Subject: Guide robot for reception halls

We supply visitor-guidance systems to museums, banks and service halls, and want a reception guide robot to sell with our software. It has no arms. It drives on wheels, leads visitors, speaks, shows pages on a chest touchscreen, and has a head that turns and nods. It goes back to its own charging dock. We expect to take 150 a year.

It works indoors on stone, vinyl and short carpet, among people, and must keep clear of them and of stairs unaided. It should guide at 0.6 m/s or more and manage 1:12 ramps. To pass our customers' barriers and lifts it may be 500 mm wide, 550 mm deep and 1,650 mm high. Two people lift it into a van, so 50 kg is the limit without the dock.

Our pages need a 15 inch 4:3 screen, with its middle 850 to 1,150 mm above the floor. Visitors press it with up to 20 N. The head should turn 50 degrees each way and nod at least 5 degrees up and down. We would like the robot to stand a shove of 80 N at shoulder height, 1.2 m.

It must run 8 hours and recharge within 10 while switched on. The dock stands against a wall, reaches out at most 200 mm, and plugs into GB 1002 sockets. Staff must be able to stop all motion by hand without shutting down the computers. Our navigation computer measures 100 x 100 x 40 mm, has VESA 75 threads, and must be replaceable on site.

We aim at 30,000 yuan each, and can put 400,000 yuan into tooling.

We understand that you have machining, sheet metal, welding, plastics, printing and paint in house, and regular suppliers for castings, extrusions, rubber, gears, springs and circuit boards.

The designer's answer:

A tall, light robot on a narrow base is mostly a stability problem, so I start there. I budget 41 kg, or 402 N. A shove of 80 N at 1.2 m is 96 N m. To resist it, the tipping line must lie 96 / 402 = 239 mm from the middle, even if the outer wheels carry all the weight. The brief allows a half width of 250 mm, and swivelling casters need room to swing inside that. Swivelling casters can't meet both the width limit and the shove. I keep the width, put the casters as far out as they can swivel, keep the mass low, and report the shortfall.

**Wheels that grip without lifting the casters**

I want the drive axle under the middle, so that the robot turns on the spot about its own middle. An axle at the front with one rear caster would swing its tail into visitors. A central axle needs casters ahead and behind, and then rigid drive wheels lose the floor at the foot of a ramp. With trailing casters touching 136 mm ahead of the axle and 188 mm behind it, a 1:12 ramp leaves a gap of 136 x 188 / 324 / 12 = 6.6 mm under the tyres. So each wheel gets a sprung arm that lets it drop 16 mm and rise 10.

Spring force is a bargain: what the tyres carry no longer steadies the body. A spring of 2.5 mm wire with 15 coils gives 2.26 N/mm. Compressed from 118 to 94 mm it pushes with 54 N. With the weight of wheel and arm, each tyre carries about 80 N, which leaves some 240 N on the four casters.

Climbing the ramp takes 402 x 0.083 = 33 N, and accelerating at 1.5 m/s² takes 62 N more. Over two 140 mm wheels that is 3.3 N m each. Bought 5.5 inch hub motors give 4 N m rated, with no gearbox to buy or hear.

The arms pivot ahead of the axle, 46 mm above the floor. In braking this takes load off the tyres, so at a friction of 0.7 they slip at about 2.1 m/s². I estimate that the rear casters lift at 2.2, so on a floor with a little more grip they could lift before the tyres slip. The driver therefore caps its braking at 2.6 N m a wheel. That is 2 x 2.6 / 0.07 = 74 N, which slows 41 kg at 1.8 m/s². From 0.7 m/s the robot stops in 0.7² / (2 x 1.8) = 136 mm, and down a 1:12 ramp in about 250 mm.

**Heavy below, light above**

The chassis is an 8 mm steel plate, laser cut. Battery and wheel driver hang in it on a 4 mm steel belly pan, and a 6 mm steel deck stands on four posts above. From the deck up, the frame is 2 mm aluminium 5052, laser cut: two identical uprights bent to channels, four flat ties and three flat trays. I estimate the mass centre at 390 mm.

Shells that carried the load would save the frame, but they would have to be thick and exact, and every repair would start by dismantling the body. With a frame they are only covers.

The screen sits at 1,008 mm and leans back 17 degrees, on two brackets from the uprights. A 20 N press at its top edge pushes back with 19 N at 1.14 m, or 22 N m. The casters resist with 240 N x 0.152 m = 36 N m, so the robot stays down. At the uprights' feet the same press pulls about 112 N on each front screw. With a 16 mm lever and 50 mm of tab per screw, the bent tab sees some 54 MPa, well under the alloy's yield of at least 160. The shove is worse: once skids hold the robot down, it puts 80 x 1.0 / 0.16 = 500 N on each screw, and 240 MPa in the tab. The tabs must be thicker, or clamped by a steel bar up to the bend.

**A gap to see through**

The laser scanner needs a wide view at shin height. On top of the head it would miss feet and bags, and outside the base it would be kicked. I put it in a horizontal slot 24 mm high between skirt and base cover. The frame passes through the slot behind it inside a black core, which leaves about 250 degrees. A 3 mm steel plate roofs the slot, because people step on a base and lift by it. A depth camera looks out through an infrared window below, four sensors watch for stairs, and two sonars look back.

Scanner, camera and front panel come out together after four screws from below, two of which first free the bumper. The bumper is the last resort: it has 10 mm of stroke and trips its switches after 2.

**Shells within the tooling money**

At 150 a year, 400,000 yuan decides the plastics. The back shell alone is over 830 mm high, and an injection tool of that size would take too much of the budget. The eight large covers, dock housing included, are vacuum formed in 3 mm ABS over raised tools, then trimmed and painted. This asks for draft (2 degrees on the torso, 3 on the skirt) and gives no bosses, so printed PA12 ribs are pegged and bonded inside.

Injection tools go where ribs, posts or exact rims earn them: two head shells, screen housing, collar and foot ring. Trim is printed in PA12 and painted, and light lenses are printed in translucent resin, with no tools at all.

**Head and neck**

A pan motor on the neck's axis would block the cables. I set a gearmotor beside it, with a 24-tooth steel pinion on a 72-tooth acetal gear, and turn a hollow shaft with an 18 mm bore in two 6805 bearings 33 mm apart. The head weighs about 1.2 kg. Reaching 60 degrees/s in 0.2 s takes some 1.2 x 0.14² x 5.2 = 0.12 N m, and the motor gives 0.6 x 3 = 1.8 N m before losses. A push of 30 N at the ears, enough to rock the robot with its casters turned inward, puts 30 x 227 / 33 = 206 N on the upper bearing, which is little against its static rating of some 2,600 N.

The nod uses a bus servo on one side and a pin in a 625 bearing on the other. The axis runs near the head's mass centre. Even 30 mm off it, the head needs 0.35 N m of the servo's rated 1 N m.

**Power, leads and the dock**

A 25.2 V, 20 Ah pack holds 504 Wh, which is 9.2 hours at 55 W. The dock's charger gives 5 A at up to 29.4 V. The robot uses 55 / 25.2 = 2.2 A of that while it is on, so a shift's 440 / 25.2 = 17.5 Ah takes 17.5 / 2.8 = 6.2 hours plus the taper. The robot's contacts are flat over 38 mm against 12 mm plungers, so it may park 13 mm off line.

The stop button brakes the wheels, cuts the head's drives, and then drops the wheel supply; the computers stay on. The main loom runs down behind the frame and passes the scanner's slot inside the black core. Head leads go up the hollow shaft one at a time, with small plugs and a free loop above.

**Building and opening it**

Assembly runs upward: chassis, arms, deck, skirt and cover, sensors, bumper, frame, neck, shells, trays, head. The battery goes in last, from below. Six screws open the back hatch to all three trays, the navigation computer's among them. Six more lower the belly pan, but for that the robot must stand on a stand.

**Check against the brief**

- Width 448 of 500, depth 482 of 550 and height 1,485 of 1,650 mm: met as drawn.
- Mass: 41 of 50 kg by estimate, to be weighed. All that must still be added has to fit within the 8 kg up to 49.
- Guiding speed: met at 0.7 m/s. The motors reach 1.0, but I estimate that a sill which stops the front casters dead would tip the robot at about that speed, so it cruises slower.
- Ramp: met by calculation as drawn, 3.3 of 4 N m. At its foot, where the springs push least, a steady climb needs a friction of 33 / 130 = 0.25. The ballast leaves no torque for rolling drag, so the driver must then accelerate more gently uphill. The drag on short carpet has to be measured.
- People: to be tested. The bumper's last 8 mm absorb only about 0.17 m/s, and 0.1 down a ramp with the ballast that the shove needs, so faster approaches depend on the scanner. For people in its path, not those it leads, the navigation computer slows the robot to 0.1 m/s from 600 mm away, which takes about 340 mm down a ramp with the ballast, and stops it 100 mm short of them. It also stops the robot if the scanner or, in reverse, a sonar fails.
- Stairs: missed at 0.7 m/s, as the front sensors look down 40 mm ahead of the casters' contact and a stop takes 136. They must move to where bumper and skirt don't block their view and look ahead by the full stopping distance, to be tested in both directions: at least 136 x 49 / 41 = 163 mm with the ballast that the shove needs, about 350 mm with it down a ramp, and more for the sensors' own delay. In reverse the robot keeps to 0.1 m/s. Even with the ballast and down a ramp it then stops in 0.1² / (2 x 0.7) = 7 mm, and the rear sensors look down 12 mm behind the casters' contact, which leaves 50 ms for their delay.
- Screen: met, 304 x 228 mm or 15 inches, its middle at 1,008 mm within 850 to 1,150, and the 20 N press takes 22 of 36 N m.
- Head: met, 60 degrees each way for 50, and 10 up and down for 5.
- Shove of 80 N: missed. It begins to rock at about 26 N with the casters turned inward. With low ballast to 49 kg, or 481 N, the tipping line must lie at least 96 / 481 = 200 mm out on every side, so a wider and deeper base must carry fixed skids beyond that all round. Their ramp clearance, the lean it allows and the lift of the wheel springs push them further out still, so whether they fit within 500 mm has to be worked out, and ramps then take all of the motors' 4 N m.
- 8 hours: 9.2 by calculation with a fresh pack, but the wheel brakes draw power to stay released. They and the ballast may add at most 504 / 8 - 55 = 8 W, to be tested. Faded to 80% of its capacity, the pack gives only 403 / 55 = 7.3 hours: missed, so a larger one must go in, as part of the ballast: 504 / 0.8 = 630 Wh, or 25 Ah. Recharge: up to 20 / 2.8 = 7.1 hours as drawn and 25 / 2.8 = 8.9 with the larger pack, each plus the taper, to be tested.
- Stop by hand: met on the level, where the capped braking stays below what I estimate would lift the rear casters, whatever the floor's grip. There is no mechanical brake, so on a ramp the robot creeps against its shorted motors: missed there until each wheel has a spring-applied brake. With the ballast it must hold 481 x 0.083 x 0.07 / 2 = 1.4 N m, and together with the shorted motor it must stay within the cap of 2.6. Whether a hub motor of this size can carry such a brake has to be worked out.
- Dock: met, 157 of 200 mm from the wall to the plungers' tips, with a GB 1002 plug.
- Navigation computer: met, it comes out through the hatch on its tray, 160 mm wide in an opening of 184.
- Price and tooling: not costed, so neither is shown. Parts and tools must be quoted before release. Formed shells, printed trim, bought hub motors and flat laser-cut plates serve them.

The model that follows doesn't have the skids, the ballast, the wheel brakes, the moved stair sensors, the stronger feet or the larger pack yet. I hold its release until they are in, and until the slowing and stopping for people has passed its tests.

design.py (build123d, millimetres) builds the pieces and their assembly, and ends with product, the parts list, where each made piece names the folder of its shop programs. Its other words: bodies: what moves as one, the first standing still; joins: how the copies of a body hold; joints: a tree, each at 0 in the pose drawn; loose: taken away before the rest moves; stops: copies that meet at the end of a range; couples: gears, screws, belts and cables; followers: pushed along until they touch; rolls: how it runs on the floor; springs: their two ends; cables: drawn only; order: each copy with the way it comes from, and how far; show: about six seconds of the product at work; along: threaded on before the wire is fixed; yearly: how many are made in a year; spec: the ratings, loads, sizes and flows of such a product; drives: what moves each axis. Part 1 of 4:

FILE: design.py
"""Reception guide robot: a two-wheel base, an aluminium frame under formed shells, a chest screen, a head that pans and nods, and its dock."""

import math
from bisect import bisect
from functools import cache

from build123d import *


# The robot faces -Y and its left is +X. The drive axle and the neck lie in y = 0.
WALL = 3  # formed shells
BOND = 0.2  # glue line
HATCH_SPARE = 0.35  # the shallow hatch thins less than the deep shells, so its fittings stand this much further out
SHELL_DRAFT = 2  # the torso leaves its forming tools

# Base
SKIRT_HALF, SKIRT_FRONT, SKIRT_BACK, SKIRT_CORNER, SKIRT_BOW = 204, 201, 222, 70, 1400
SKIRT_Z, SLOT_Z, SKIRT_DRAFT, SKIRT_EDGE = 32, (202, 229), 3, 6
SKIRT_SCREW_Y, SKIRT_SCREW_Z = (-108, 118), 48
SKIRT_RELIEF = (-72, 37)  # its lower edge is raised behind the bumper's ends: how far back, and how high
SKIRT_OPENING, DRAWER_HALF, DRAWER_BACK = (-84, 84, -64, 116), 54, -110  # for the frame, and for the sensor drawer
BUMPER_Z, BUMPER_PROUD, BUMPER_END, BUMPER_BEVEL = (22, 104), 10, -120, 6
BUMPER_FLOAT = 3  # the gap at its ends, which lets one corner give alone
SKIRT_CUT = (BUMPER_END - 2, BUMPER_Z[1] + 1.5)  # the skirt is open behind the bumper: how far back, and how high
PANEL_HALF, PANEL_Z, PANEL_CORNER, PANEL_THICK, PANEL_TONGUE = 152, (108, 277), 28, 2.5, -174
WINDOW_SIZE, WINDOW_Z, WINDOW_THICK, WINDOW_Y = (140, 30), 135, 1.5, -205.4
LENS_Z, LENS_END, LENS_WIDE = 189, -118, 10
COVER = [  # z, half width, front, back, fullness
    (212, 209, 204, 225, 5.4), (229, 208, 203, 224, 5.4), (250, 207, 202, 223, 5.2), (280, 202, 198, 219, 4.6),
    (310, 194, 192, 209, 3.8), (345, 182, 182, 194, 3), (382, 166, 170, 173, 2.4), (398, 162, 167.5, 165.5, 2.3)]
RING_Z = (382, 400)
RING_LAP, RING_WALL, RING_LIP = 10, 2.5, 8.5
RING = [(RING_Z[0], 168, 172, 175, 2.4), (RING_Z[1], 164, 170, 167, 2.3)]

# Torso
TORSO = [  # z, half width, front, back, fullness, height and reach of the shoulder pod
    (370, 172, 168, 178, 2.3, 0, 40), (400, 161, 167, 164, 2.3, 0, 40), (430, 155, 167, 151, 2.3, 0, 40),
    (470, 151, 168, 138, 2.3, 0, 40), (520, 152, 171, 131, 2.25, 0, 40), (580, 158, 174, 130, 2.2, 0, 40),
    (660, 170, 178, 136, 2.15, 0, 40), (725, 181, 182, 141, 2.15, 0, 44), (790, 191, 186, 146, 2.2, 12, 66),
    (860, 197, 187, 152, 2.3, 18, 84), (940, 199, 182, 158, 2.35, 21, 98), (1020, 197, 171, 162, 2.4, 21, 104),
    (1100, 189, 153, 162, 2.4, 20, 104), (1150, 177, 141, 160, 2.25, 18, 94), (1175, 164, 129, 156, 2.15, 15, 82),
    (1195, 146, 92, 151, 2.2, 3, 70), (1215, 120, 58, 143, 2.3, 0, 70), (1232, 102, 42, 130, 2.4, 0, 70),
    (1255, 80, 32, 108, 2.4, 0, 70)]
UPPER_BACK = [(300, 0), (1100, 0), (1175, 0.3), (1210, 0.6), (1232, 0.3), (1255, 0.2)]  # z, and how much fuller the back is than the front
PEDESTAL = [  # z, half width, front: the swell that carries the screen
    (700, 130, 100), (770, 152, 140), (815, 166, 176), (850, 172, 203), (880, 174, 217), (910, 175, 213), (950, 175, 201),
    (1000, 174, 186), (1050, 168, 169), (1090, 150, 153), (1125, 118, 132), (1170, 80, 80), (1215, 50, 30)]
PEDESTAL_FULL, PEDESTAL_BLEND = 7, 40
SPLIT = 0.4  # half of the gap between front and back shells
SEAM_WIDE, SEAM_Z, TONGUE_Z, TONGUE_HALF, TONGUE_CORNER, SEAM_LAP, STRIP_JOINT = 7, 737, 661, 76, 20, 11, 100
ARCH_HALF, ARCH_Z, ARCH_BAND, ARCH_PROUD = 78, 456, 12, 3.5
ARCH_FLEX, ARCH_FLEX_BEND = 8, 10  # the light behind the arch: its section, and its radius at the corners
INSET = [(RING_Z[1] + 1, -28, 7), (540, -22, -4), (SEAM_Z + 3, -39, 3)]  # z, front and back edge
OVAL_Z, OVAL_SIZE, OVAL_EGG, OVAL_BAND, OVAL_REBATE, OVAL_PROUD = 1000, (60, 149), 0.18, 9, 1.6, 3.2
STRIP_HALF, STRIP_Z, LABEL_HALF, LABEL_Z = 55, (1136, 1184), 50, (751, 836)
TRIM_THICK, INSET_THICK, CENTRE_THICK = 2, 2.8, 1.4
SIDE_LAPS, LAP_HALF = {"lower": (412, 720), "upper": (754, 1120)}, 10  # behind the joint of front and back
MICROPHONES, MICROPHONE_Z, CAPSULE, SOUND_PORT = (-45, -15, 15, 45), 1162, (8, 6), 1.5  # behind pinholes in the chest strip
SHOULDER_TRIM = (-1, 10, 1190, 1218)  # front edge, back edge, lower and upper end
NECKLINE_HALF, NECKLINE_Z, CHEST_TOP, BACK_TOP = 96, 1183, 1219, 1232  # under the collar
SCREEN_AT, SCREEN_LEAN, SCREEN_SIZE, SCREEN_THICK = (0, -210, 1008), 17, (360, 284), 22
COLLAR_Z, COLLAR_LEAN, COLLAR_HIGH, COLLAR_SKIRT = 1210, 12.5, 29, 30
COLLAR_FOOT, COLLAR_TOP, COLLAR_MOUTH, COLLAR_MOUTH_Y, COLLAR_FLOOR = (127, 136), (109, 115), 91, -5, 19
COLLAR_RING_SUNK = 3  # the black ring lies below the collar's top, clear of the head as it turns and looks up
CAMERA_AT, CAMERA_LEAN, CAMERA_D, CAMERA_LONG = (0, -125, 1196), 27, 14, 12
NECK_D, NECK_GAP = 130, 3

# Head
HEAD_AT, HEAD_HALF, HEAD_FRONT, HEAD_BACK, HEAD_BELOW, HEAD_ABOVE = (-25, 1364), 136, 121, 149, 126, 121
HEAD_FULL = 2.25
HEAD_WALL = 2.5
HEAD_SPLIT = 0.1  # a hairline seam through the ears
VISOR_Z, VISOR_SIZE, VISOR_BOW, VISOR_CORNER, VISOR_RIM, VISOR_THICK = 1352, (119, 77), (330, 120), 56, 4, 2.2
EAR_AT, EAR_SEAT, EAR_D, EAR_DOME_D, EAR_CAP_D, EAR_TIP = (HEAD_AT[0], 1359), 125, 104, 92, 50, 147

# Dock
DOCK_HALF, DOCK_Y, DOCK_TOP, DOCK_FOOT, DOCK_EDGE = 171, (262, 358), 332, 4, 12
DOCK_DRAFT = 3
PLUG_AT, PLUG_TURN = (575, 248, 7), 30  # the cord ends on the floor, short of the wall
DOCK_FACE, DOCK_FACE_THICK = (304, 208, 207), 2  # width, height, middle
DOCK_VENTS, DOCK_VENT_SIZE = [(320, 72 + 6 * k) for k in range(16)], (34, 3)
DOCK_HEEL, DOCK_PAD, DOCK_PADS_AT = (136, 28), (14, 7.5), (120, 284)  # the rear foot's half width and reach, and two rubber feet in front
WALL_BUFFERS, ANCHORS = [(x, 290) for x in (-120, 120)], [(x, 375) for x in (-100, 100)]  # with the heel, the buffers bear on the wall; the heel takes two floor screws
GLAND_AT, PLUNGER_D, PLUNGER_OUT, DOCK_BLOCK, CHARGER_Z = (329, 45), 16, 31.3, (14, 20, 220), 230

# Fasteners, sheet and mouldings
DRAFT = 1
CLEAR = {3: 3.4, 4: 4.5, 5: 5.5, 6: 6.6}
PITCH = {3: 0.5, 4: 0.7, 5: 0.8, 6: 1}
CLINCH, CLINCH_NUT, CLINCH_SHANK = {3: 4.2, 4: 5.4}, {3: (6.3, 1.5), 4: (7.9, 2)}, 0.9  # a self-clinching nut's hole, and its body
INSERT_D, INSERT_LONG = 5, 8  # heat-set insert M4
PILOT, PILOT_DEEP = {2.9: 2.3, 4.2: 3.3}, 15
SUNK = 2.24  # a countersunk head, in diameters
SHEET, BEND, PLATE = 2, 2, 6
PEG_D, PEG_HOLE = 4, 4.4  # pegs place the ribs and the trim in jig-drilled holes of the shells, for bonding
RING_PRESS, BUSH_PRESS, SLEEVE_PRESS = 0.01, 0.04, 0.6  # interference of a bearing's outer ring, a plain bearing and a rubber sleeve

# Chassis and running gear
# Steel below the scanner's slot and aluminium above it keep the centre of mass 390 high: the robot stands on all its casters
# on a 10 degree slope, and through the driver's ramps of 1.5 m/s2
CHASSIS_Z, CHASSIS_THICK, CHASSIS_HALF, CHASSIS_Y, CHASSIS_CORNER = 68, 8, 200, (-190, 214), 55
CHASSIS_TOP = CHASSIS_Z + CHASSIS_THICK
WHEEL_D, WHEEL_WIDE, TRACK, AXLE_D, AXLE_FLAT, AXLE_OUT = 140, 46, 350, 15, 6, 36
AXLE_Z = WHEEL_D / 2
# The arms turn under the chassis, so that braking takes little load off the tyres. The wheels drop 16 and rise 10
ARM_X, ARM_WIDE, ARM_PIVOT, ARM_EYE, ARM_KNEE, ARM_BOSS = TRACK / 2 - 41, 24, (-98, 46), 11, (-78, 60), 25
ARM_TAIL, ARM_BELLY, ARM_HOOK, ARM_BAY = 46, 100, 12, 38  # the hook that lands on the chassis: its end, underside and thickness; the end of the arm's bay
ARM_TOP, CAP_THICK, CAP_SCREWS, CAP_GAP, CAP_THREAD, BUFFER_THREAD = 95, 10, 32, 0.5, 17, 12
PIN_D, BUSH_D, BUSH_LONG, BUSH_FLANGE, CLIP_GROOVE = 8, 10, 10, (15, 1), (7, 0.95)
BLOCK_SIZE, BLOCK_FOOT, BLOCK_EARS, BLOCK_GAP, BLOCK_SCREWS = (80, 22), 7, 48, 26.4, 66
SPRING_D, SPRING_WIRE, SPRING_COILS, SPRING_FREE = 25, 2.5, 15, 118  # 2.3 N/mm over the axle: 83 N on each tyre. With good grip a hard stop could lift the rear casters, so the driver caps its braking
BUFFER_SIZE, GUIDE_FLANGE, GUIDE_ROOT, GUIDE_TIP, GUIDE_THREAD, ARM_RISE = (18, 8), (28, 4), (17.5, 30), 9, 14, 11
CASTERS = [(side * x, y) for x, y in ((146, -154), (156, 170)) for side in (1, -1)]  # as far into the corners as they can swivel
CASTER_D, CASTER_WIDE, CASTER_TRAIL, CASTER_PLATE, CASTER_SCREWS = 50, 20, 18, 58, 44
POSTS, POST_D, POST_THREAD = [(x, y) for x in (95, -95) for y in (-70, 125)], 16, 14
DECK_TOP = SLOT_Z[0] - WALL
DECK_Z, DECK_HALF, DECK_Y = DECK_TOP - PLATE, 152, (-84, 140)
SPRING_FITTED = DECK_Z - GUIDE_FLANGE[1] - ARM_TOP
CORE_SCREWS = [(x, y) for x in (96, -96) for y in (-48, 104)]
BRACKET_SCREW_X, BRACKET_WIDE = (178, 190), 24
COVER_BLOCK, COVER_BLOCK_Y, COVER_SCREW_X = (36, 22), (-45, 45), 195  # length and height

# The bumper floats on two guides and springs, and trips a switch at each after 2 of its stroke
BUMPER_STROKE, BUMPER_X, BUMPER_GUIDE_Y, BUMPER_GUIDE, BUMPER_SLOT, BUMPER_PLAY = 10, 76, -176, (8, 14, 2), 9, 0.25  # the guide's stem, flange and flange thickness
CARRIER_HALF, CARRIER_Z, CARRIER_WALL, CARRIER_ARM, CARRIER_END, CARRIER_POCKET = 92, (52, 103), 3, 22, -168, 14
JAW_THICK, JAW_END = 7, -142  # the jaws under the chassis keep a low kick from cocking the bumper
JAW_Z = CHASSIS_Z - BUMPER_PLAY - JAW_THICK
TRIP_AT, TRIP_D, TRIP_FLANGE, TRIP_PLUNGER, TRIP_BRACKET, TRIP_SCREWS = (-148, 94), 10, 2, 5, (32, 26), (20, -130)
RETURN_D, RETURN_WIRE, RETURN_COILS, RETURN_FREE = 13, 0.9, 6, 42  # 6 N each at rest
RETURN_FITTED = TRIP_AT[0] - TRIP_FLANGE - CARRIER_END + CARRIER_POCKET

# Equipment in the base
PAN_THICK, PAN_HALF, PAN_Y, PAN_SCREWS = 4, 87, (-128, 209), [*((x, y) for x in (-79, 79) for y in (-52, 52)), (-50, 200), (50, 200)]
BATTERY_SIZE, BATTERY_Y, STRAP_WIDE, STRAP_FOOT, PAD_THICK, PAD_SQUEEZED, LEAD_BAY_X = (136, 170, 76), -15, 50, 18, 4, 3, 91
DRIVER_SIZE, DRIVER_Y, DRIVER_SCREWS = (150, 97, 31), 140, (140, 70)
SCANNER_Y, SCANNER_Z, SCANNER_D, SCANNER_SCREWS = -140, 152, 46, 40
DEPTH_SIZE, DEPTH_Y, DEPTH_SCREWS, DEPTH_EYES = (90, 25, 25), -172, 45, 29
SENSOR_FEET, PANEL_SCREWS = [(x, -152) for x in (-35, 35)], [(x, -130) for x in (-42, 42)]
IMU_Y, IMU_SCREWS = -46, 36
CONTACT_X, CONTACT_Z, CONTACT_HEAD, CONTACT_SHANK = (-40, 40), 140, (40, 3), 16
SOCKET_AT = (-105, 150)
REAR_SENSORS, REAR_Z, REAR_BARREL = (0, 110, -110), 178, (16, 24)  # the docking receiver, then the two sonars
CLIFFS, CLIFF_BARREL = [(side * 106, y) for y in (-176, 200) for side in (1, -1)], (12, 34)

# Frame and trays
FRAME_X, FRAME_Y, FRAME_LIP, FLANGE_X, TAB_WIDE, TAB_LONG = 80, 60, 26, 66, 100, 28
NECK_TOP = 1165
FRAME_Z = (DECK_TOP, NECK_TOP - PLATE)
FOOT_SCREWS, TOP_SCREWS = (128, 80), (190, 64)
WAIST_RIB_Z, CHEST_RIB_Z, BACK_RIB_Z, RIB_X, RIB_THICK = (490, 630), (790, 1140), (490, 810, 1140), 102, 14
HATCH_HALF, HATCH_Z, HATCH_CORNER, HATCH_GAP, HATCH_SCREW_X, HATCH_SCREW_Z = 92, (500, 1130), 20, 0.8, 48, (510, BACK_RIB_Z[1], 1120)
TRAYS = {"power": (610, 170), "computer": (748, 84), "service": (965, 290)}  # middle and height
TRAY_MARGIN, STANDOFF, STANDOFF_D = 10, 10, 4.2
LOOM_Y, COMB_AT, COMB_SCREWS, COMB_THICK = 104, (0, 6 - TRAYS["power"][1] / 2), 56, 12
COMB_NOTCHES = [(-42, 7), (-10, 3), (14, 7), (37, 3), (42, 3), (47, 3)]  # across the tray, and the lead's diameter
COMPUTER_SIZE, CONVERTER_SIZE, CONVERTER_SCREWS = (100, 100, 40), (74, 74, 32), [(0, -43), (0, 43)]
INTERFACE_SIZE, INTERFACE_AT, INTERFACE_SCREWS = (130, 88, 26), (0, -70), (90, 100)
SPEAKERS, SPEAKER_SCREWS, FAN_AT, FAN_SCREWS = [(-36, 28), (36, 28)], 64, (-24, 100), 50
SPEAKER_DEEP, DUCT_D, DUCT_WALL, DUCT_SEAL = 26, 50, 2, (3, 2)  # the foam ring, free and squeezed
POWER_BOARD, POWER_HOLES, HEAD_BOARD, HEAD_HOLES, HEAD_BOARD_AT, BOARD_THICK = (140, 132), (126, 118), (66, 60), (56, 50), (45, 98), 1.6
POWER_PLUGS = {"battery": (-42, -54), "switch": (-14, -54), "drives": (14, -54), "charge": (42, -54), "converter in": (-56, -20), "converter out": (-56, 18),
               "stop": (0, 57), "brake": (26, 20), "status": (60, -14), "computer": (60, 8), "scanner": (60, 20), "lights": (60, 32), "sensors": (60, 44),
               "interface": (-46, 57), "screen": (-32, 57), "fan": (-18, 57), "head": (20, 57), "eyes": (34, 57)}
HEAD_PLUGS = {"supply": (-11, -24), "link": (10, -24), "motor": (-8, 24), "servo": (13, 24), "limits": (27, 0)}
VENTS, VENT_SIZE = [(x, 960 + 13 * k) for x in (-50, 50) for k in range(10)], (52, 6)
STOP_Z, STOP_D, SWITCH_Z, SWITCH_D, SWITCH_SEAL = 1085, 22, 850, 19, (2, 1.8)  # the seal, free and squeezed

# Keyed sockets on the bought units, as place and direction
SOCKET_DEEP, CABLE_BEND = 2, 3.3
SOCKETS = {
    "battery": {"supply": ((42, 85, 51), (0, 1, 0))},
    "driver": {"supply": ((-14, -36, 31), (0, 0, 1)), "brake": ((10, -36, 31), (0, 0, 1)), "computer": ((0, -10, 31), (0, 0, 1)), "bumper": ((50, 10, 31), (0, 0, 1)),
               "left": ((56, -36, 31), (0, 0, 1)), "right": ((-56, -36, 31), (0, 0, 1))},
    "computer": {**{name: ((x, -30, 40), (0, 0, 1)) for name, x in (("scanner", -30), ("driver", -15), ("inertial", 0), ("sensors", 15), ("depth", 30))},
                 "supply": ((-41, -50, 20), (0, -1, 0)), "status": ((-20, 50, 20), (0, 1, 0)), "network": ((18, 30, 40), (0, 0, 1))},
    "interface": {**{name: ((x, y, 0), (0, 0, -1)) for name, x, y in (("network", -18, -14), ("screen", 0, 0), ("touch", -18, 2), ("eyes", -3, 18), ("camera", 18, 10), ("microphones", 18, -8))},
                  "supply": ((-36, -44, 14), (0, -1, 0)), "link": ((55, 30, 26), (0, 0, 1)), "left": ((-20, 44, 14), (0, 1, 0)), "right": ((20, 44, 14), (0, 1, 0))}}

# Screen
SCREEN_RIM, GLASS_THICK, MASK_THICK = 2.5, 2, 1
MASK_SIZE, GLASS_SIZE = ([size - 2 * (SCREEN_RIM + room) for size in SCREEN_SIZE] for room in (0.3, 1.1))
ACTIVE_SIZE, DISPLAY_SIZE = (304, 228), (326.5, 253.5, 12)
TAIL_WIDE, TOUCH_BOARD, TOUCH_BOARD_Y = 32, (50, 20, 3.5), -32  # the way for the touch glass's tail, and its controller
VESA, SCREEN_BOSS, WING_LONG, WING_HIGH, WING_SCREWS = 75, 10, 166, 104, (-186, 70)  # VESA 75

# Neck
NECK_PLATE_HALF, NECK_PLATE_Y = 110, (-86, 62)
PAN_BEARING, TILT_BEARING = (25, 37, 7, 28.8), (5, 16, 5, 8.5)  # 6805 and 625: bore, outside, width, inner ring
HOUSING_D, HOUSING_LONG, HOUSING_FLANGE, HOUSING_SCREWS = 44, 40, (62, 4), 53
SHAFT_BORE, SHAFT_FLANGE, SHAFT_SCREWS, SHAFT_PILOT, GEAR_SEAT, CIRCLIP = 18, (50, 12), 41, 24, 30, (23.9, 1.2)
MODULE, GEAR_TEETH, PINION_TEETH, BACKLASH, GEAR_WIDE, PINION_WIDE, PINION_HUB = 1, 72, 24, 0.1, 7, 9, (18, 8)
MOTOR_X, MOTOR_SCREWS, MOTOR_PILOT, MOTOR_SHAFT = MODULE * (GEAR_TEETH + PINION_TEETH) / 2, 28, 16, 8
HOUSING_TOP = NECK_TOP + HOUSING_FLANGE[1]
GEAR_Z = HOUSING_TOP + 2
TABLE_Z = GEAR_Z + GEAR_WIDE + SHAFT_FLANGE[1]
TABLE_TOP = TABLE_Z + PLATE
SLEEVE_WALL, SLEEVE_SEAT, SLEEVE_Z = 3, 125.5, (TABLE_Z - 3, 1285)
SLEEVE_SCREW_Z, TABLE_RADIUS, TABLE_THREAD = TABLE_Z + PLATE / 2 - SLEEVE_Z[0], SLEEVE_SEAT / 2 - 0.2, 6.5
PAN_RANGE, TILT_RANGE, STOP_RADIUS, STOP_ANGLE, STOP_PIN, STOP_PIN_LONG, LIMIT_RADIUS = 60, 10, 55, 70, 6, 22, 52
STOP_POSTS = [(STOP_RADIUS, 90 + side * STOP_ANGLE) for side in (1, -1)]  # radius and angle
LIMITS = [(LIMIT_RADIUS, 270 + side * PAN_RANGE) for side in (1, -1)]
CHEEK_X, CHEEK_THICK, CHEEK_WIDE, CHEEK_SCREWS, CHEEK_THREAD = 23, 8, 40, 28, 13
TILT_SEAT, TILT_SHOULDER, TILT_THREAD = TILT_BEARING[1] - RING_PRESS, 13, 8
TILT_PIN_D, TILT_PILOT, TILT_FLOAT = 12, 1, 2.5  # the pin slides in its bearing, so that only the servo holds the head sideways
SERVO_SIZE, SERVO_DROP, SERVO_SCREWS, HORN_SCREWS = (20, 40), 10, (10, 48), 16
COLLAR_POSTS = [(x, y) for x in (-64, 64) for y in (-47, 47)]
MICROPHONE_Y, MICROPHONE_SCREWS, NECK_LEAD, NECK_LEAD_D = -77, 100, (-25, -47), 14

# Inside the head
TRUNNION_X, TRUNNION_D, TRUNNION_FLANGE, EAR_SCREWS, NAPE_Y = 46, 36, 113, 62, 52
VISOR_SCREWS, EAR_ARM, EAR_CLIP, EAR_BARB = (136, 124), 28, 7.5, 0.6  # a clip's arm and its barb in degrees, and how far it catches
FACE_Y, FACE_SIZE, FACE_SCREWS, EYE_SIZE, EYE_SCREWS = -82, (198, 104), (184, 60), (165, 100, 8), (150, 88)


# ---------------------------------------------------------------- shared shapes

LOW, HIGH = (Align.CENTER, Align.CENTER, Align.MIN), (Align.CENTER, Align.CENTER, Align.MAX)
SCREEN = Plane(SCREEN_AT, (1, 0, 0), (0, -math.cos(math.radians(SCREEN_LEAN)), math.sin(math.radians(SCREEN_LEAN))))
CAMERA = Plane(CAMERA_AT, (1, 0, 0), (0, -1, math.tan(math.radians(CAMERA_LEAN))))
COLLAR = Plane((0, 0, COLLAR_Z), (1, 0, 0), (0, -math.sin(math.radians(COLLAR_LEAN)), math.cos(math.radians(COLLAR_LEAN))))


def tan(angle):
    return math.tan(math.radians(angle))


def polar(radius, angle):
    return radius * math.cos(math.radians(angle)), radius * math.sin(math.radians(angle))


def circle_of(diameter, count, start=0):
    return [polar(diameter / 2, start + 360 * k / count) for k in range(count)]


def grid(wide, high, at=(0, 0)):
    return [(at[0] + i * wide / 2, at[1] + j * high / 2) for i in (-1, 1) for j in (-1, 1)]


def block(x=(-500, 500), y=(-500, 500), z=(-100, 1600)):
    return Solid.make_box(x[1] - x[0], y[1] - y[0], z[1] - z[0], Plane((x[0], y[0], z[0])))


def rod(diameter, at, along, length):
    return Solid.make_cylinder(diameter / 2, length, Plane(at, z_dir=along))


def peg(diameter, at, along, length, draft=0.5):
    """A rod that widens from its start by the draft."""
    return Solid.make_cone(diameter / 2, diameter / 2 + length * tan(draft), length, Plane(at, z_dir=along))


def blend(rows, z):
    """The sizes at height z, on curves that pass through the rows and never overshoot them."""
    def rate(i, c):
        i = min(max(i, 0), len(rows) - 2)
        return (rows[i + 1][c] - rows[i][c]) / (rows[i + 1][0] - rows[i][0])

    def slope(i, c):
        p, q = rate(i - 1, c), rate(i, c)
        return 2 * p * q / (p + q) if p * q > 0 else 0

    k = min(max(bisect([r[0] for r in rows], z) - 1, 0), len(rows) - 2)
    h = rows[k + 1][0] - rows[k][0]
    t = (z - rows[k][0]) / h
    return [(1 + 2 * t) * (1 - t) ** 2 * rows[k][c] + t * (1 - t) ** 2 * h * slope(k, c)
            + t * t * (3 - 2 * t) * rows[k + 1][c] + t * t * (t - 1) * h * slope(k + 1, c) for c in range(1, len(rows[0]))]


def oval(angle, half, front, back, full):
    """A point of a section. Fullness 2 is an ellipse, 6 is nearly square."""
    c, s = polar(1, angle)
    r = (abs(c) ** full + abs(s) ** full) ** (-1 / full)
    return half * r * c, (front if s < 0 else back) * r * s


def cover(angle, z):
    return oval(angle, *blend(COVER, z))


def ring(angle, z):
    return oval(angle, *blend(RING, z))


def torso(angle, z):
    half, front, back, full, pod, reach = blend(TORSO, z)
    x, y = oval(angle, half, front, back, full + blend(UPPER_BACK, z)[0] * (0 < angle % 360 < 180))
    if y < 0 and PEDESTAL[0][0] < z < PEDESTAL[-1][0]:
        wide, deep = blend(PEDESTAL, z)
        reached = (abs(x / wide) ** PEDESTAL_FULL + abs(y / deep) ** PEDESTAL_FULL) ** (-1 / PEDESTAL_FULL)
        swell = (1 + reached ** PEDESTAL_BLEND) ** (1 / PEDESTAL_BLEND)
        x, y = x * swell, y * swell
    rise = pod * (1 - min(abs(y) / reach, 1) ** 5) ** 2
    return x + math.copysign(rise, x) - x / half * abs(y) * tan(SHELL_DRAFT), y


def head(angle, x):
    """The head's sections lie across X, from ear to ear."""
    size = (1 - abs(x / HEAD_HALF) ** HEAD_FULL) ** (1 / HEAD_FULL)
    y, z = oval(angle, 1, HEAD_BELOW, HEAD_ABOVE, HEAD_FULL)
    return HEAD_AT[0] + size * y * (HEAD_FRONT if y < 0 else HEAD_BACK), HEAD_AT[1] + size * z


def offset_point(form, angle, z, out):
    """The point at height z that lies so far outside the form, measured square to its surface."""
    level = z
    for _ in range(4):
        (x, y), (xa, ya), (xz, yz) = form(angle, level), form(angle + 0.01, level), form(angle, level + 0.01)
        nx, ny, nz = (ya - y) * 0.01, (x - xa) * 0.01, (xa - x) * (yz - y) - (ya - y) * (xz - x)
        k = out / math.hypot(nx, ny, nz)
        level = z - nz * k
    return x + nx * k, y + ny * k, z


def levels(form, z0, z1, step):
    """Heights at even steps along the form's side: a loft through uneven sections bulges."""
    fine = [z0 + (z1 - z0) * k / 200 for k in range(201)]
    run = [0]
    for a, b in zip(fine, fine[1:]):
        run.append(run[-1] + math.dist((*form(0, a), a), (*form(0, b), b)))
    count = max(round(run[-1] / step), 4)
    spots = [(bisect(run, s := run[-1] * k / count) - 1, s) for k in range(1, count)]
    return [z0, *(fine[i] + (fine[i + 1] - fine[i]) * (s - run[i]) / (run[i + 1] - run[i]) for i, s in spots), z1]


@cache
def skin(form, angles, span, out=0, inner=None):
    """The form lofted between two angles and two heights, grown by out: solid, or a layer that reaches in to inner."""
    turn, rise = (3, 10) if form is torso else (5, 14)
    whole, count = angles[1] - angles[0] == 360, max(round((angles[1] - angles[0]) / turn), 6)
    turns = [angles[0] + (angles[1] - angles[0]) * k / count for k in range(count + (not whole))]
    sections = []
    for z in levels(form, *span, rise):
        a, *b = [Edge.make_spline([offset_point(form, t, z, d) for t in turns], periodic=whole, parameters=list(range(count + 1)))
                 for d in (out, inner) if d is not None]
        ends = [Edge.make_line(a @ 1, b[0] @ 1), b[0], Edge.make_line(b[0] @ 0, a @ 0)] if b else [] if whole else [Edge.make_line(a @ 1, a @ 0)]
        sections.append((Plane.YZ if form is head else Plane.XY) * Wire([a, *ends]))
    return Solid.make_loft(sections)


ROUND, FRONT, BACK, SIDE, HATCH = (90, 450), (180.02, 359.98), (0.02, 179.98), (-36, 36), (42, 138)


def plan(grow, z, wider=0):
    """The skirt's outline at height z: straight sides and back, a bowed front, round corners."""
    grow += (SLOT_Z[0] - z) * tan(SKIRT_DRAFT)
    half, front, back, r = SKIRT_HALF + grow + wider, SKIRT_FRONT + grow, SKIRT_BACK + grow, SKIRT_CORNER + grow
    with BuildSketch(Plane.XY.offset(z)) as s:
        with Locations((0, SKIRT_BOW - SKIRT_FRONT)):
            Circle(SKIRT_BOW + grow)
        with Locations((0, (back - front - 10) / 2)):
            Rectangle(2 * half, back + front + 10, mode=Mode.INTERSECT)
        fillet(s.vertices(), r)
    return s.sketch


@cache
def skirt_body(out=0, low=SKIRT_Z):
    with BuildPart() as p:
        loft([plan(out, low), plan(out, SLOT_Z[0] + out)], ruled=True)
        fillet(p.edges().group_by(Axis.Z)[-1], SKIRT_EDGE + out)
    return p.part


@cache
def bumper_body(out=0, low=BUMPER_Z[0], over=0):
    """A drafted band that turns in toward the skirt along its top."""
    knee, lean = BUMPER_Z[1] - 2 * BUMPER_BEVEL, math.atan(0.5)
    with BuildPart() as p:
        loft([plan(BUMPER_PROUD + out, low), plan(BUMPER_PROUD + out, knee + out * math.tan(lean / 2)),
              plan(BUMPER_PROUD - BUMPER_BEVEL - over / 2 + out / math.cos(lean), BUMPER_Z[1] + over, BUMPER_FLOAT * (1 + over / (2 * BUMPER_BEVEL)))], ruled=True)
    return p.part


@cache
def collar_body(out=0):
    """A cone on the leaning plane, whose skirt runs straight down onto the shoulders."""
    foot, top = ([r + out for r in size] for size in (COLLAR_FOOT, COLLAR_TOP))
    hem = [r + COLLAR_SKIRT * tan(DRAFT) for r in foot]
    with BuildPart() as p:
        for size, height, shift in ((hem, -COLLAR_SKIRT + out, (out - COLLAR_SKIRT) * tan(COLLAR_LEAN)), (foot, out / 4, out / 4 * tan(COLLAR_LEAN)), (top, COLLAR_HIGH + out, 3)):
            with BuildSketch(COLLAR.offset(height)):
                with Locations((0, shift)):
                    Ellipse(*size)
        loft(ruled=True)
        if not out:
            fillet(p.faces().sort_by(Axis(COLLAR.origin, COLLAR.z_dir))[-1].edges(), 4)
    return p.part


def collar_well(out=0, depth=0):
    """The drafted well in the collar's top, where the black ring lies."""
    return peg(2 * (COLLAR_MOUTH + out) - 1, (0, COLLAR_MOUTH_Y, COLLAR_Z - 20), (0, 0, 1), 90, DRAFT).split(COLLAR.offset(COLLAR_FLOOR - depth))


def above_seam(grow):
    """What lies above the stepped seam's middle line, seen from the front."""
    with BuildSketch(Plane.XZ) as s:
        x, side, low = TONGUE_HALF + grow, SEAM_Z - grow, TONGUE_Z - grow
        Polygon((-260, side), (-x, side), (-x, low), (x, low), (x, side), (260, side), (260, 900), (-260, 900), align=None)
        fillet(s.vertices().group_by(Axis.Y)[0], TONGUE_CORNER + grow)
        fillet(s.vertices().filter_by(lambda v: abs(abs(v.X) - x) < 0.01 and abs(v.Y - side) < 0.01), TONGUE_CORNER - grow)
    return s.sketch


def arch_slot(grow=0):
    """The way through the waist shell for the arch's light"""
    x, z, foot = ARCH_HALF - ARCH_BAND / 2, ARCH_Z - ARCH_BAND / 2, RING_Z[1] + 9 + ARCH_FLEX / 2
    with BuildLine() as middle:
        FilletPolyline((-x, foot), (-x, z), (x, z), (x, foot), radius=ARCH_FLEX_BEND)
    return Plane.XZ * Face(middle.wire().offset_2d(ARCH_FLEX / 2 + grow))


def neckline():
    """What the collar's opening takes out of the chest shell, seen from the front."""
    with BuildSketch(Plane.XZ) as s:
        with BuildLine():
            ThreePointArc((-NECKLINE_HALF, CHEST_TOP), (0, NECKLINE_Z), (NECKLINE_HALF, CHEST_TOP))
            Polyline((NECKLINE_HALF, CHEST_TOP), (NECKLINE_HALF + 20, CHEST_TOP + 20), (-NECKLINE_HALF - 20, CHEST_TOP + 20), (-NECKLINE_HALF, CHEST_TOP))
        make_face()
    return s.sketch


def frame_opening():
    """For the frame and its loom"""
    with BuildSketch(Plane.XY.offset(SLOT_Z[0])) as s:
        x0, x1, y0, y1 = SKIRT_OPENING
        with Locations(((x0 + x1) / 2, (y0 + y1) / 2)):
            RectangleRounded(x1 - x0, y1 - y0, 9)
    return s.sketch


def drawer_opening():
    """Behind the black panel, which draws out with the scanner and the depth camera on it"""
    with BuildSketch(Plane.XY.offset(SLOT_Z[0])) as s:
        with Locations((0, DRAWER_BACK)):
            RectangleRounded(2 * DRAWER_HALF, 130, 11, align=(Align.CENTER, Align.MAX))
    return s.sketch


def back_vents():
    """Over the speakers and the fan"""
    with BuildSketch(Plane.XZ) as s:
        with Locations(*VENTS):
            SlotOverall(*VENT_SIZE)
    return s.sketch


def hatch_outline(inset=0):
    """The service opening in the back"""
    with BuildSketch(Plane.XZ) as s:
        with Locations((0, sum(HATCH_Z) / 2)):
            RectangleRounded(2 * (HATCH_HALF - inset), HATCH_Z[1] - HATCH_Z[0] - 2 * inset, HATCH_CORNER - inset)
    return s.sketch


def arch_outline(inset):
    with BuildSketch(Plane.XZ) as s:
        with Locations((0, RING_Z[1] + 0.5)):
            Rectangle(2 * (ARCH_HALF - inset), ARCH_Z - inset - RING_Z[1] - 0.5, align=(Align.CENTER, Align.MIN))
        fillet(s.vertices().group_by(Axis.Y)[-1], max(ARCH_BAND - inset, 2))
    return s.sketch


def panel_outline():
    low, high = PANEL_Z
    with BuildSketch(Plane.XZ) as s:
        Polygon((-PANEL_HALF + 8, low), (PANEL_HALF - 8, low), (PANEL_HALF + 2, sum(SLOT_Z) / 2), (PANEL_HALF - 6, high),
                (-PANEL_HALF + 6, high), (-PANEL_HALF - 2, sum(SLOT_Z) / 2), align=None)
        fillet(s.vertices().group_by(Axis.Y)[0] + s.vertices().group_by(Axis.Y)[-1], PANEL_CORNER)
    return s.sketch


def lens_notch(side, play=0):
    """The bite out of the skirt's top corner, seen from above."""
    with BuildSketch(Plane.XY.offset(LENS_Z + play)) as s:
        x = PANEL_HALF + 3 + play
        with Locations((side * (x + 50), LENS_END - play - 60)):
            Rectangle(100, 120)
        add(Pos(0, 0, -SLOT_Z[0]) * plan(-LENS_WIDE + play, SLOT_Z[0]), mode=Mode.SUBTRACT)
        corners = s.vertices().filter_by(lambda v: abs(v.X) < SKIRT_HALF and v.Y > -SKIRT_FRONT)
        fillet([corners.sort_by(Axis.Y)[k] for k in (0, -1)], 3.5 - play)
    return s.sketch


def shoulder_outline(inset):
    """The shoulder oval, seen from the side: fuller at the top."""
    half, high = (size - inset for size in OVAL_SIZE)
    points = [oval(15 * k - 90, half, high, high, 2.4) for k in range(24)]
    return Plane.YZ * Face(Wire(Edge.make_spline([(y * (1 + OVAL_EGG * z / high), OVAL_Z + z) for y, z in points], periodic=True)))


def visor_outline(inset):
    (half, high), (brow, cheek) = VISOR_SIZE, VISOR_BOW
    with BuildSketch(Plane.XZ) as s:
        Rectangle(4 * half, 4 * half)
        for at, radius in (((0, high - brow), brow), ((0, brow - high), brow), ((half - cheek, 0), cheek), ((cheek - half, 0), cheek)):
            with Locations(at):
                Circle(radius - inset, mode=Mode.INTERSECT)
        fillet(s.vertices().filter_by(lambda v: abs(v.X) > 1 and abs(v.Y) > 1), VISOR_CORNER - inset)
    return Pos(0, 0, VISOR_Z) * s.sketch


@cache
def dock_body(out=0, past=0):
    back, grow = DOCK_Y[1] + past, out + past * tan(DOCK_DRAFT)
    with BuildPart() as p:
        with BuildSketch(Plane.XZ.offset(-back)):
            with Locations((0, (DOCK_FOOT + DOCK_TOP) / 2)):
                RectangleRounded(2 * (DOCK_HALF + grow), DOCK_TOP - DOCK_FOOT + 2 * grow, 32 + grow)
        extrude(amount=back - DOCK_Y[0] + out, taper=DOCK_DRAFT)
        fillet(p.edges().group_by(Axis.Y)[0], DOCK_EDGE + out)
    return p.part


def mirrored(piece):
    with BuildPart() as p:
        add(piece)
        mirror(about=Plane.YZ, mode=Mode.REPLACE)
    return p.part


def strip(points, thick=SHEET, radius=BEND):
    """The section of a bent sheet: the points follow one face, and the metal lies on their left."""
    points = [Vector(*p) for p in points]
    lefts = [(b - a).normalized().rotate(Axis.Z, 90) for a, b in zip(points, points[1:])]
    mitres = [lefts[0], *((a + b) / (1 + a.dot(b)) for a, b in zip(lefts, lefts[1:])), lefts[-1]]
    other = [p + m * thick for p, m in zip(points, mitres)]
    with BuildSketch() as s:
        Polygon(*points, *other[::-1], align=None)
        for k in range(1, len(points) - 1):
            inner, outer = (other[k], points[k]) if lefts[k - 1].cross(lefts[k]).Z > 0 else (points[k], other[k])
            fillet(s.vertices().sort_by_distance(inner)[0], radius)
            fillet(s.vertices().sort_by_distance(outer)[0], radius + thick)
    return s.sketch


def teeth(count):
    """A spur gear's outline, 20 degrees, with a tooth on +X."""
    pitch, pressure = MODULE * count / 2, math.radians(20)
    base, tip, root = pitch * math.cos(pressure), pitch + MODULE, pitch - 1.25 * MODULE

    def flank(r, side, k):
        lean = math.acos(min(base / r, 1))
        half = (math.pi * MODULE / 2 - BACKLASH) / (2 * pitch) + math.tan(pressure) - pressure - math.tan(lean) + lean
        return polar(r, 360 * k / count + side * math.degrees(half))

    radii, edges = (root, pitch - 0.3 * MODULE, tip), []
    for k in range(count):
        edges += [Edge.make_three_point_arc(*[flank(r, -1, k) for r in radii]), Edge.make_line(flank(tip, -1, k), flank(tip, 1, k)),
                  Edge.make_three_point_arc(*[flank(r, 1, k) for r in radii[::-1]]), Edge.make_line(flank(root, 1, k), flank(root, -1, k + 1))]
    return Face(Wire(edges))


def turned(profile):
    """A section of (radius, z) corners, to revolve about Z."""
    with BuildSketch(Plane.XZ) as s:
        Polygon(*profile, align=None)
    return s.sketch


def on_skirt_back(x, z):
    """On the skirt's drafted rear wall, facing out."""
    return Plane((x, SKIRT_BACK + (SLOT_Z[0] - z) * tan(SKIRT_DRAFT), z), (-1, 0, 0), (0, 1, tan(SKIRT_DRAFT)))


def on_skirt_side(side, y):
    return Plane((side * (SKIRT_HALF + (SLOT_Z[0] - SKIRT_SCREW_Z) * tan(SKIRT_DRAFT)), y, SKIRT_SCREW_Z), (0, 1, 0), (side, 0, tan(SKIRT_DRAFT)))


def on_dock_side(side, y, z):
    return Plane((side * (DOCK_HALF - (DOCK_Y[1] - y) * tan(DOCK_DRAFT)), y, z), (0, 0, 1), (side, -tan(DOCK_DRAFT), 0))


def on_torso(x, z, back=False):
    """The point of the torso's outside, front or back, at x and z."""
    low, high = (0, 180) if back else (360, 180)
    for _ in range(30):
        middle = (low + high) / 2
        low, high = (middle, high) if torso(middle, z)[0] > x else (low, middle)
    return Vector(x, torso(low, z)[1], z)


def on_side(y, z):
    """The point of the torso's left side at y and z."""
    low, high = 270, 360
    for _ in range(30):
        middle = (low + high) / 2
        low, high = (middle, high) if torso(middle, z)[1] < y else (low, middle)
    return Vector(torso(low, z)[0], y, z)


def on_shell(x, z, back=False):
    """On the front or the back, square to its surface and facing out."""
    along, up = (on_torso(x + u, z + v, back) - on_torso(x - u, z - v, back) for u, v in ((-1 if back else 1, 0), (0, 1)))
    return Plane(on_torso(x, z, back), along, along.cross(up))


def on_back(z, x=0):
    return on_shell(x, z, back=True)


def peg_spots(piece, z=None):
    """Where a rib at height z, or a piece of trim, is pegged into its shell, as (point outside, direction out)"""
    front = {"waist rib": [(0, z)], "chest rib": [(-35, z), (35, z)], "centre strip": [(0, 520), (0, 600)],
             "label": [(-35, 770), (35, 770)], "chest strip": [(-30, 1150), (30, 1150)]}
    side = {"inset": [(-14, 430), (-16, 700)], "oval": [(-38, 900), (-50, 1100)]}
    if piece in side:
        return [(on_side(*at), Vector(1, 0, 0)) for at in side[piece]]
    if piece in front:
        return [(on_torso(*at), Vector(0, -1, 0)) for at in front[piece]]
    return [(on_torso(x, z, back=True), Vector(0, 1, 0)) for x in (-HATCH_HALF - 7, HATCH_HALF + 7)]


def rib_pegs(piece, z):
    return [rod(PEG_D, at - way * 7, way, 5.4) for at, way in peg_spots(piece, z)]


def trim_pegs(piece, root=0.9):
    return [rod(PEG_D, at + way * root, -way, root + 2.3) for at, way in peg_spots(piece)]


def peg_holes(*pieces, rib, heights):
    spots = [*(spot for piece in pieces for spot in peg_spots(piece)), *(spot for z in heights for spot in peg_spots(rib, z))]
    spots += [(Vector(-at.X, at.Y, at.Z), -way) for at, way in spots if way.X]
    return [(PEG_HOLE, at + way * 6, -way) for at, way in spots]


def hatch_screws(*heights):
    return [on_back(z, side * HATCH_SCREW_X) for z in heights for side in (1, -1)]


def into(diameter, plane):
    """A hole through a shell, as (diameter, start outside, direction)."""
    return diameter, plane.origin + plane.z_dir * 4, -plane.z_dir


def skirt_holes():
    return [*(into(CLEAR[4], on_skirt_side(side, y)) for side in (1, -1) for y in SKIRT_SCREW_Y),
            *(into(CLEAR[6], on_skirt_back(x, CONTACT_Z)) for x in CONTACT_X), into(8.5, on_skirt_back(*SOCKET_AT)),
            *(into(REAR_BARREL[0] + 0.5, on_skirt_back(x, REAR_Z)) for x in REAR_SENSORS),
            *(into(CLEAR[5], Plane((x, y, SLOT_Z[0]))) for x, y in CORE_SCREWS)]


def waist_holes():
    return peg_holes("centre strip", "inset", rib="waist rib", heights=WAIST_RIB_Z)


def chest_holes():
    """For the screen's bosses and leads, the microphones and the pegs"""
    face = SCREEN.offset(-SCREEN_THICK - 2)
    return [*(into(d, face.shift_origin(face.from_local_coords(at))) for d, at in [(24, (0, 0)), *((14, at) for at in grid(VESA, VESA))]),
            *(into(CAPSULE[0] + 0.5, on_shell(x, MICROPHONE_Z)) for x in MICROPHONES),
            *peg_holes("label", "chest strip", "oval", rib="chest rib", heights=CHEST_RIB_Z)]


def back_holes():
    """For the screws below and above the hatch, and for the pegs"""
    return [*((9, on_torso(side * FLANGE_X, z, back=True) + Vector(0, 8, 0), Vector(0, -1, 0)) for z in BACK_RIB_Z[::2] for side in (1, -1)),
            *peg_holes(rib="back rib", heights=BACK_RIB_Z)]


def hatch_holes():
    """For the stop button, the main switch and the six screws"""
    return [into(STOP_D + 0.5, on_back(STOP_Z)), into(SWITCH_D + 0.5, on_back(SWITCH_Z)), *(into(CLEAR[4] + 0.5, at) for at in hatch_screws(*HATCH_SCREW_Z))]


def dock_ports():
    """For the two plungers and the beacon, as (diameter, x, z)"""
    return [*((PLUNGER_D + 0.5, x, CONTACT_Z) for x in CONTACT_X), (REAR_BARREL[0] + 0.5, 0, REAR_Z)]


def dock_holes():
    return [*(into(d, Plane((x, DOCK_Y[0], z), z_dir=(0, -1, 0))) for d, x, z in dock_ports()), into(12.5, on_dock_side(1, *GLAND_AT))]


# ---------------------------------------------------------------- base shells

def make_skirt():
    with BuildPart() as p:
        add(skirt_body())
        add(skirt_body(-WALL, SKIRT_Z - 1), mode=Mode.SUBTRACT)
        extrude(frame_opening(), amount=10, both=True, mode=Mode.SUBTRACT)
        extrude(drawer_opening(), amount=SLOT_Z[0], both=True, mode=Mode.SUBTRACT)
        add([block(y=(-300, y), z=(0, z)) for y, z in (SKIRT_CUT, SKIRT_RELIEF)], mode=Mode.SUBTRACT)
        for side in (1, -1):
            extrude(lens_notch(side), amount=20, mode=Mode.SUBTRACT)
        add([rod(d, at, way, 16) for d, at, way in skirt_holes()], mode=Mode.SUBTRACT)
    return p.part


def make_bumper():
    with BuildPart() as p:
        add(bumper_body())
        add(bumper_body(-WALL, BUMPER_Z[0] - 1, 1), mode=Mode.SUBTRACT)
        add(block(y=(-300, BUMPER_END)), mode=Mode.INTERSECT)
    return p.part


def make_bumper_carrier():
    """Bonded inside the bumper, where its bevel places it. Two forks slide on the chassis, and meet its edge at the end of the stroke"""
    (low, high), sole, half = CARRIER_Z, CHASSIS_TOP + BUMPER_PLAY, CARRIER_ARM / 2
    with BuildPart() as p:
        add(block((-CARRIER_HALF, CARRIER_HALF), (-300, CHASSIS_Y[0]), (low, high - 5)))
        add(bumper_body(-WALL - CARRIER_WALL), mode=Mode.SUBTRACT)
        for x in (BUMPER_X, -BUMPER_X):
            with BuildSketch(Plane.YZ.offset(x)) as fork:
                root, jaw = CHASSIS_Y[0] - BUMPER_STROKE, JAW_Z + JAW_THICK
                Polygon((-300, low), (root, low), (root + 12, JAW_Z), (JAW_END, JAW_Z), (JAW_END, jaw), (root, jaw), (root, sole),
                        (CARRIER_END, sole), (CARRIER_END, high), (-300, high), align=None)
                chamfer([fork.vertices().sort_by_distance((*tip, 0))[0] for tip in ((JAW_END, jaw), (CARRIER_END, sole))], 1)
            extrude(amount=half, both=True)
            add([rod(INSERT_D, (x, BUMPER_GUIDE_Y, sole), (0, 0, 1), INSERT_LONG + 1), rod(BUMPER_GUIDE[0] + 0.4, (x, BUMPER_GUIDE_Y, JAW_Z), (0, 0, 1), JAW_THICK),
                 rod(RETURN_D + 1, (x, CARRIER_END, TRIP_AT[1]), (0, -1, 0), CARRIER_POCKET)], mode=Mode.SUBTRACT)
        add(bumper_body(-WALL - BOND), mode=Mode.INTERSECT)
    return p.part

def make_lower_panel():
    """The sensor drawer's front. Its tongue covers the opening round the scanner, and two webs stand on the sensor bracket"""
    with BuildPart() as p:
        add(skirt_body(PANEL_THICK))
        add([skirt_body(2 * BOND, SKIRT_Z - 1), skirt_body(0.7, LENS_Z)], mode=Mode.SUBTRACT)
        extrude(panel_outline(), amount=300, mode=Mode.INTERSECT)
        with BuildSketch():
            with Locations((0, PANEL_TONGUE)):
                Rectangle(400, 100, align=(Align.CENTER, Align.MAX))
            with Locations((0, DRAWER_BACK + 8)):
                RectangleRounded(2 * DRAWER_HALF + 16, 110, 16, align=(Align.CENTER, Align.MAX))
            with Locations((0, SCANNER_Y)):
                Circle(SCANNER_D / 2 + 1, mode=Mode.SUBTRACT)
        extrude(amount=SLOT_Z[1], mode=Mode.INTERSECT)
        for x, y in PANEL_SCREWS:
            add([block((x - 1.5, x + 1.5), (-300, y), (SCANNER_Z, SLOT_Z[1])) & skirt_body(1.5), rod(10, (x, y, SCANNER_Z), (0, 0, 1), SLOT_Z[0] + 1.5 - SCANNER_Z)])
            add(rod(PILOT[4.2], (x, y, SCANNER_Z), (0, 0, 1), PILOT_DEEP), mode=Mode.SUBTRACT)
        with BuildSketch(Plane.XZ.offset(-WINDOW_Y)):
            with Locations((0, WINDOW_Z)):
                RectangleRounded(WINDOW_SIZE[0] + 0.4, WINDOW_SIZE[1] + 0.4, 6.2)
        extrude(amount=10, mode=Mode.SUBTRACT)
        with BuildSketch(Plane.XZ):
            with Locations((0, WINDOW_Z)):
                RectangleRounded(WINDOW_SIZE[0] - 10, WINDOW_SIZE[1], 6)
        extrude(amount=300, mode=Mode.SUBTRACT)
    return p.part


def make_sensor_window():
    with BuildPart() as p:
        with BuildSketch():
            RectangleRounded(*WINDOW_SIZE, 6)
        extrude(amount=WINDOW_THICK)
    return p.part


def make_upper_panel():
    with BuildPart() as p:
        add(skin(cover, (220, 320), (SLOT_Z[1], PANEL_Z[1] + 8), PANEL_THICK, BOND))
        extrude(panel_outline(), amount=300, mode=Mode.INTERSECT)
    return p.part


@cache
def make_left_corner_lens():
    with BuildPart() as p:
        add(skirt_body(0.5))
        add(skirt_body(-WALL, SKIRT_Z - 1), mode=Mode.SUBTRACT)
        extrude(lens_notch(1, BOND), amount=20, mode=Mode.INTERSECT)
    return p.part


def make_right_corner_lens():
    return mirrored(make_left_corner_lens())


def make_base_cover():
    top = RING_Z[0] + RING_LAP
    with BuildPart() as p:
        add(skin(cover, ROUND, (SLOT_Z[1] - 6, top + 3)))
        add(skin(cover, ROUND, (SLOT_Z[1] - 9, top + 5), -WALL), mode=Mode.SUBTRACT)
        add(block(z=(SLOT_Z[1] + 0.1, top)), mode=Mode.INTERSECT)
    return p.part


def make_cover_block():
    """Bonded inside the cover's side, flush with its rim, and screwed to the slot's ceiling"""
    (long, high), foot = COVER_BLOCK, SLOT_Z[1]
    with BuildPart() as p:
        add(skin(cover, (-60, 60), (foot - 10, foot + high + 10), -WALL - BOND))
        add(block((COVER_SCREW_X - 6, 300), (-long / 2, long / 2), (foot, foot + high)), mode=Mode.INTERSECT)
        add(rod(PILOT[4.2], (COVER_SCREW_X, 0, foot), (0, 0, 1), PILOT_DEEP), mode=Mode.SUBTRACT)
    return p.part


def moulding(outside, room):
    """A moulded piece is its outside, which the cavity forms, less its room, which the core forms."""
    with BuildPart() as p:
        add(outside)
        add(room, mode=Mode.SUBTRACT)
    return p.part


def foot_ring_forms():
    """It laps the cover's rim, and a lip on it closes the gap under the torso shells"""
    low, high = RING_Z
    with BuildPart() as outside:
        add(skin(ring, ROUND, (low - 2, high)))
        add(skin(ring, ROUND, (high - 4, high + 6), -RING_LIP))
    with BuildPart() as room:
        add(skin(cover, ROUND, (low - 4, high - RING_WALL), BOND))
        add(skin(ring, ROUND, (high - 8, high + 8), -RING_LIP - RING_WALL))
        add(block((-220, 220), (-220, 220), (low - 30, low)))
    return outside.part, room.part


def make_foot_ring():
    return moulding(*foot_ring_forms())


# ---------------------------------------------------------------- torso shells and their trim

def make_waist_shell():
    with BuildPart() as p:
        add(skin(torso, FRONT, (RING_Z[1] - 10, SEAM_Z + 10), 0, -WALL))
        add(block(y=(-300, -SPLIT), z=(RING_Z[1] + 0.5, 900)), mode=Mode.INTERSECT)
        extrude(above_seam(SEAM_WIDE / 2), amount=300, mode=Mode.SUBTRACT)
        extrude(arch_slot(0.25), amount=300, dir=(0, -1, 0), mode=Mode.SUBTRACT)
        add([rod(d, at, way, 20) for d, at, way in waist_holes()], mode=Mode.SUBTRACT)
    return p.part


def make_chest_shell():
    with BuildPart() as p:
        add(skin(torso, FRONT, (TONGUE_Z - 10, CHEST_TOP + 10), 0, -WALL))
        add(block(y=(-300, -SPLIT), z=(600, CHEST_TOP)), mode=Mode.INTERSECT)
        extrude(Plane.XZ * Face.make_rect(500, 1600) - above_seam(-SEAM_WIDE / 2), amount=300, mode=Mode.SUBTRACT)
        extrude(neckline(), amount=300, mode=Mode.SUBTRACT)
        add([rod(d, at, way, 16) for d, at, way in chest_holes()], mode=Mode.SUBTRACT)
    return p.part


def make_back_shell():
    with BuildPart() as p:
        add(skin(torso, BACK, (RING_Z[1] - 10, BACK_TOP + 10), 0, -WALL))
        add(block(y=(SPLIT, 300), z=(RING_Z[1] + 0.5, BACK_TOP)), mode=Mode.INTERSECT)
        extrude(hatch_outline(), amount=300, dir=(0, 1, 0), mode=Mode.SUBTRACT)
        add([rod(d, at, way, 20) for d, at, way in back_holes()], mode=Mode.SUBTRACT)
    return p.part


def make_back_hatch():
    """It lies flush, and opens the way to all three trays and the screen's screws"""
    with BuildPart() as p:
        add(skin(torso, HATCH, (HATCH_Z[0] - 10, HATCH_Z[1] + 10), 0, -WALL))
        extrude(hatch_outline(HATCH_GAP), amount=300, dir=(0, 1, 0), mode=Mode.INTERSECT)
        extrude(back_vents(), amount=300, dir=(0, 1, 0), mode=Mode.SUBTRACT)
        add([rod(d, at, way, 16) for d, at, way in hatch_holes()], mode=Mode.SUBTRACT)
    return p.part


def make_speaker_duct():
    """Bonded inside the hatch. It leads both speakers to the vents, and shuts them off from the microphones"""
    z, mouth = TRAYS["service"][0] + SPEAKERS[0][1], FRAME_Y + SHEET + SPEAKER_DEEP + DUCT_SEAL[1]
    span = (z - DUCT_D, z + DUCT_D)
    with BuildPart() as p:
        with BuildSketch(Plane.XZ):
            with Locations((0, z)):
                SlotCenterToCenter(SPEAKERS[1][0] - SPEAKERS[0][0], DUCT_D + 12)
        extrude(amount=-300)
        add(skin(torso, HATCH, span, -WALL - BOND, -WALL - 2.5), mode=Mode.INTERSECT)
        for x, _ in SPEAKERS:
            add(rod(DUCT_D, (x, mouth, z), (0, 1, 0), 100) & skin(torso, BACK, span, -WALL - 1.5))
            add(rod(DUCT_D - 2 * DUCT_WALL, (x, mouth, z), (0, 1, 0), 100), mode=Mode.SUBTRACT)
    return p.part


def side_lap(low, high):
    """Bonded along the back shell's edge; the front shells close over its other half. One serves both sides"""
    with BuildPart() as p:
        add(skin(torso, (-6, 6), (low - 8, high + 8), -WALL - BOND, -WALL - 2.5))
        add(block(y=(-LAP_HALF, LAP_HALF), z=(low, high)), mode=Mode.INTERSECT)
    return p.part


def make_lower_side_lap():
    return side_lap(*SIDE_LAPS["lower"])


def make_upper_side_lap():
    return side_lap(*SIDE_LAPS["upper"])


def step_strip(span):
    """A length of the stepped seam's T section: its back laps both shells, and its bead fills the seam."""
    heights, bead = (TONGUE_Z - 20, SEAM_Z + 20), SEAM_WIDE / 2 - 0.5
    with BuildPart() as p:
        for band, out, inner in ((SEAM_LAP, -WALL - BOND, -WALL - 2.5), (bead, -0.3, -WALL - 1)):
            with BuildPart():
                add(skin(torso, FRONT, heights, out, inner))
                extrude(above_seam(band) - above_seam(-band), amount=300, mode=Mode.INTERSECT)
        add(block(span, (-300, -2)), mode=Mode.INTERSECT)
    return p.part


def make_tongue_strip():
    return step_strip((-STRIP_JOINT, STRIP_JOINT))


@cache
def make_left_seam_strip():
    return step_strip((STRIP_JOINT + BOND, 300))


def make_right_seam_strip():
    return mirrored(make_left_seam_strip())


def make_centre_strip():
    """It lies on the waist shell, over the ribs' pegs."""
    with BuildPart() as p:
        add(skin(torso, (260, 280), (ARCH_Z - 15, TONGUE_Z + 10), CENTRE_THICK, BOND))
        add(block((-SEAM_WIDE / 2, SEAM_WIDE / 2), z=(ARCH_Z + BOND, TONGUE_Z - SEAM_WIDE / 2)), mode=Mode.INTERSECT)
        add(trim_pegs("centre strip"))
    return p.part


@cache
def make_left_inset():
    """Bonded to the waist shell; its ends lap the back shell's edge."""
    (z0, f0, b0), (z1, f1, b1), (z2, f2, b2) = INSET
    with BuildPart() as p:
        add(skin(torso, (-20, 12), (z0 - 8, z2 + 8), INSET_THICK, BOND))
        with BuildSketch(Plane.YZ):
            with BuildLine():
                Spline((f0, z0), (f1, z1), (f2, z2))
                ThreePointArc((f2, z2), (-14, z2 - 13), (b2, z2 - 9))
                Spline((b2, z2 - 9), (b1, z1), (b0, z0))
                Line((b0, z0), (f0, z0))
            make_face()
        extrude(amount=300, mode=Mode.INTERSECT)
        add(trim_pegs("inset", INSET_THICK / 2))
    return p.part


def make_right_inset():
    return mirrored(make_left_inset())


def make_light_arch():
    with BuildPart() as p:
        add(skin(torso, (236, 304), (RING_Z[1] - 8, ARCH_Z + 8), ARCH_PROUD, BOND))
        extrude(arch_outline(0) - arch_outline(ARCH_BAND), amount=300, mode=Mode.INTERSECT)
    return p.part


def make_arch_plate():
    with BuildPart() as p:
        add(skin(torso, (236, 304), (RING_Z[1] - 8, ARCH_Z + 8), ARCH_PROUD - 1, BOND))
        extrude(arch_outline(ARCH_BAND + 0.3), amount=300, mode=Mode.INTERSECT)
    return p.part
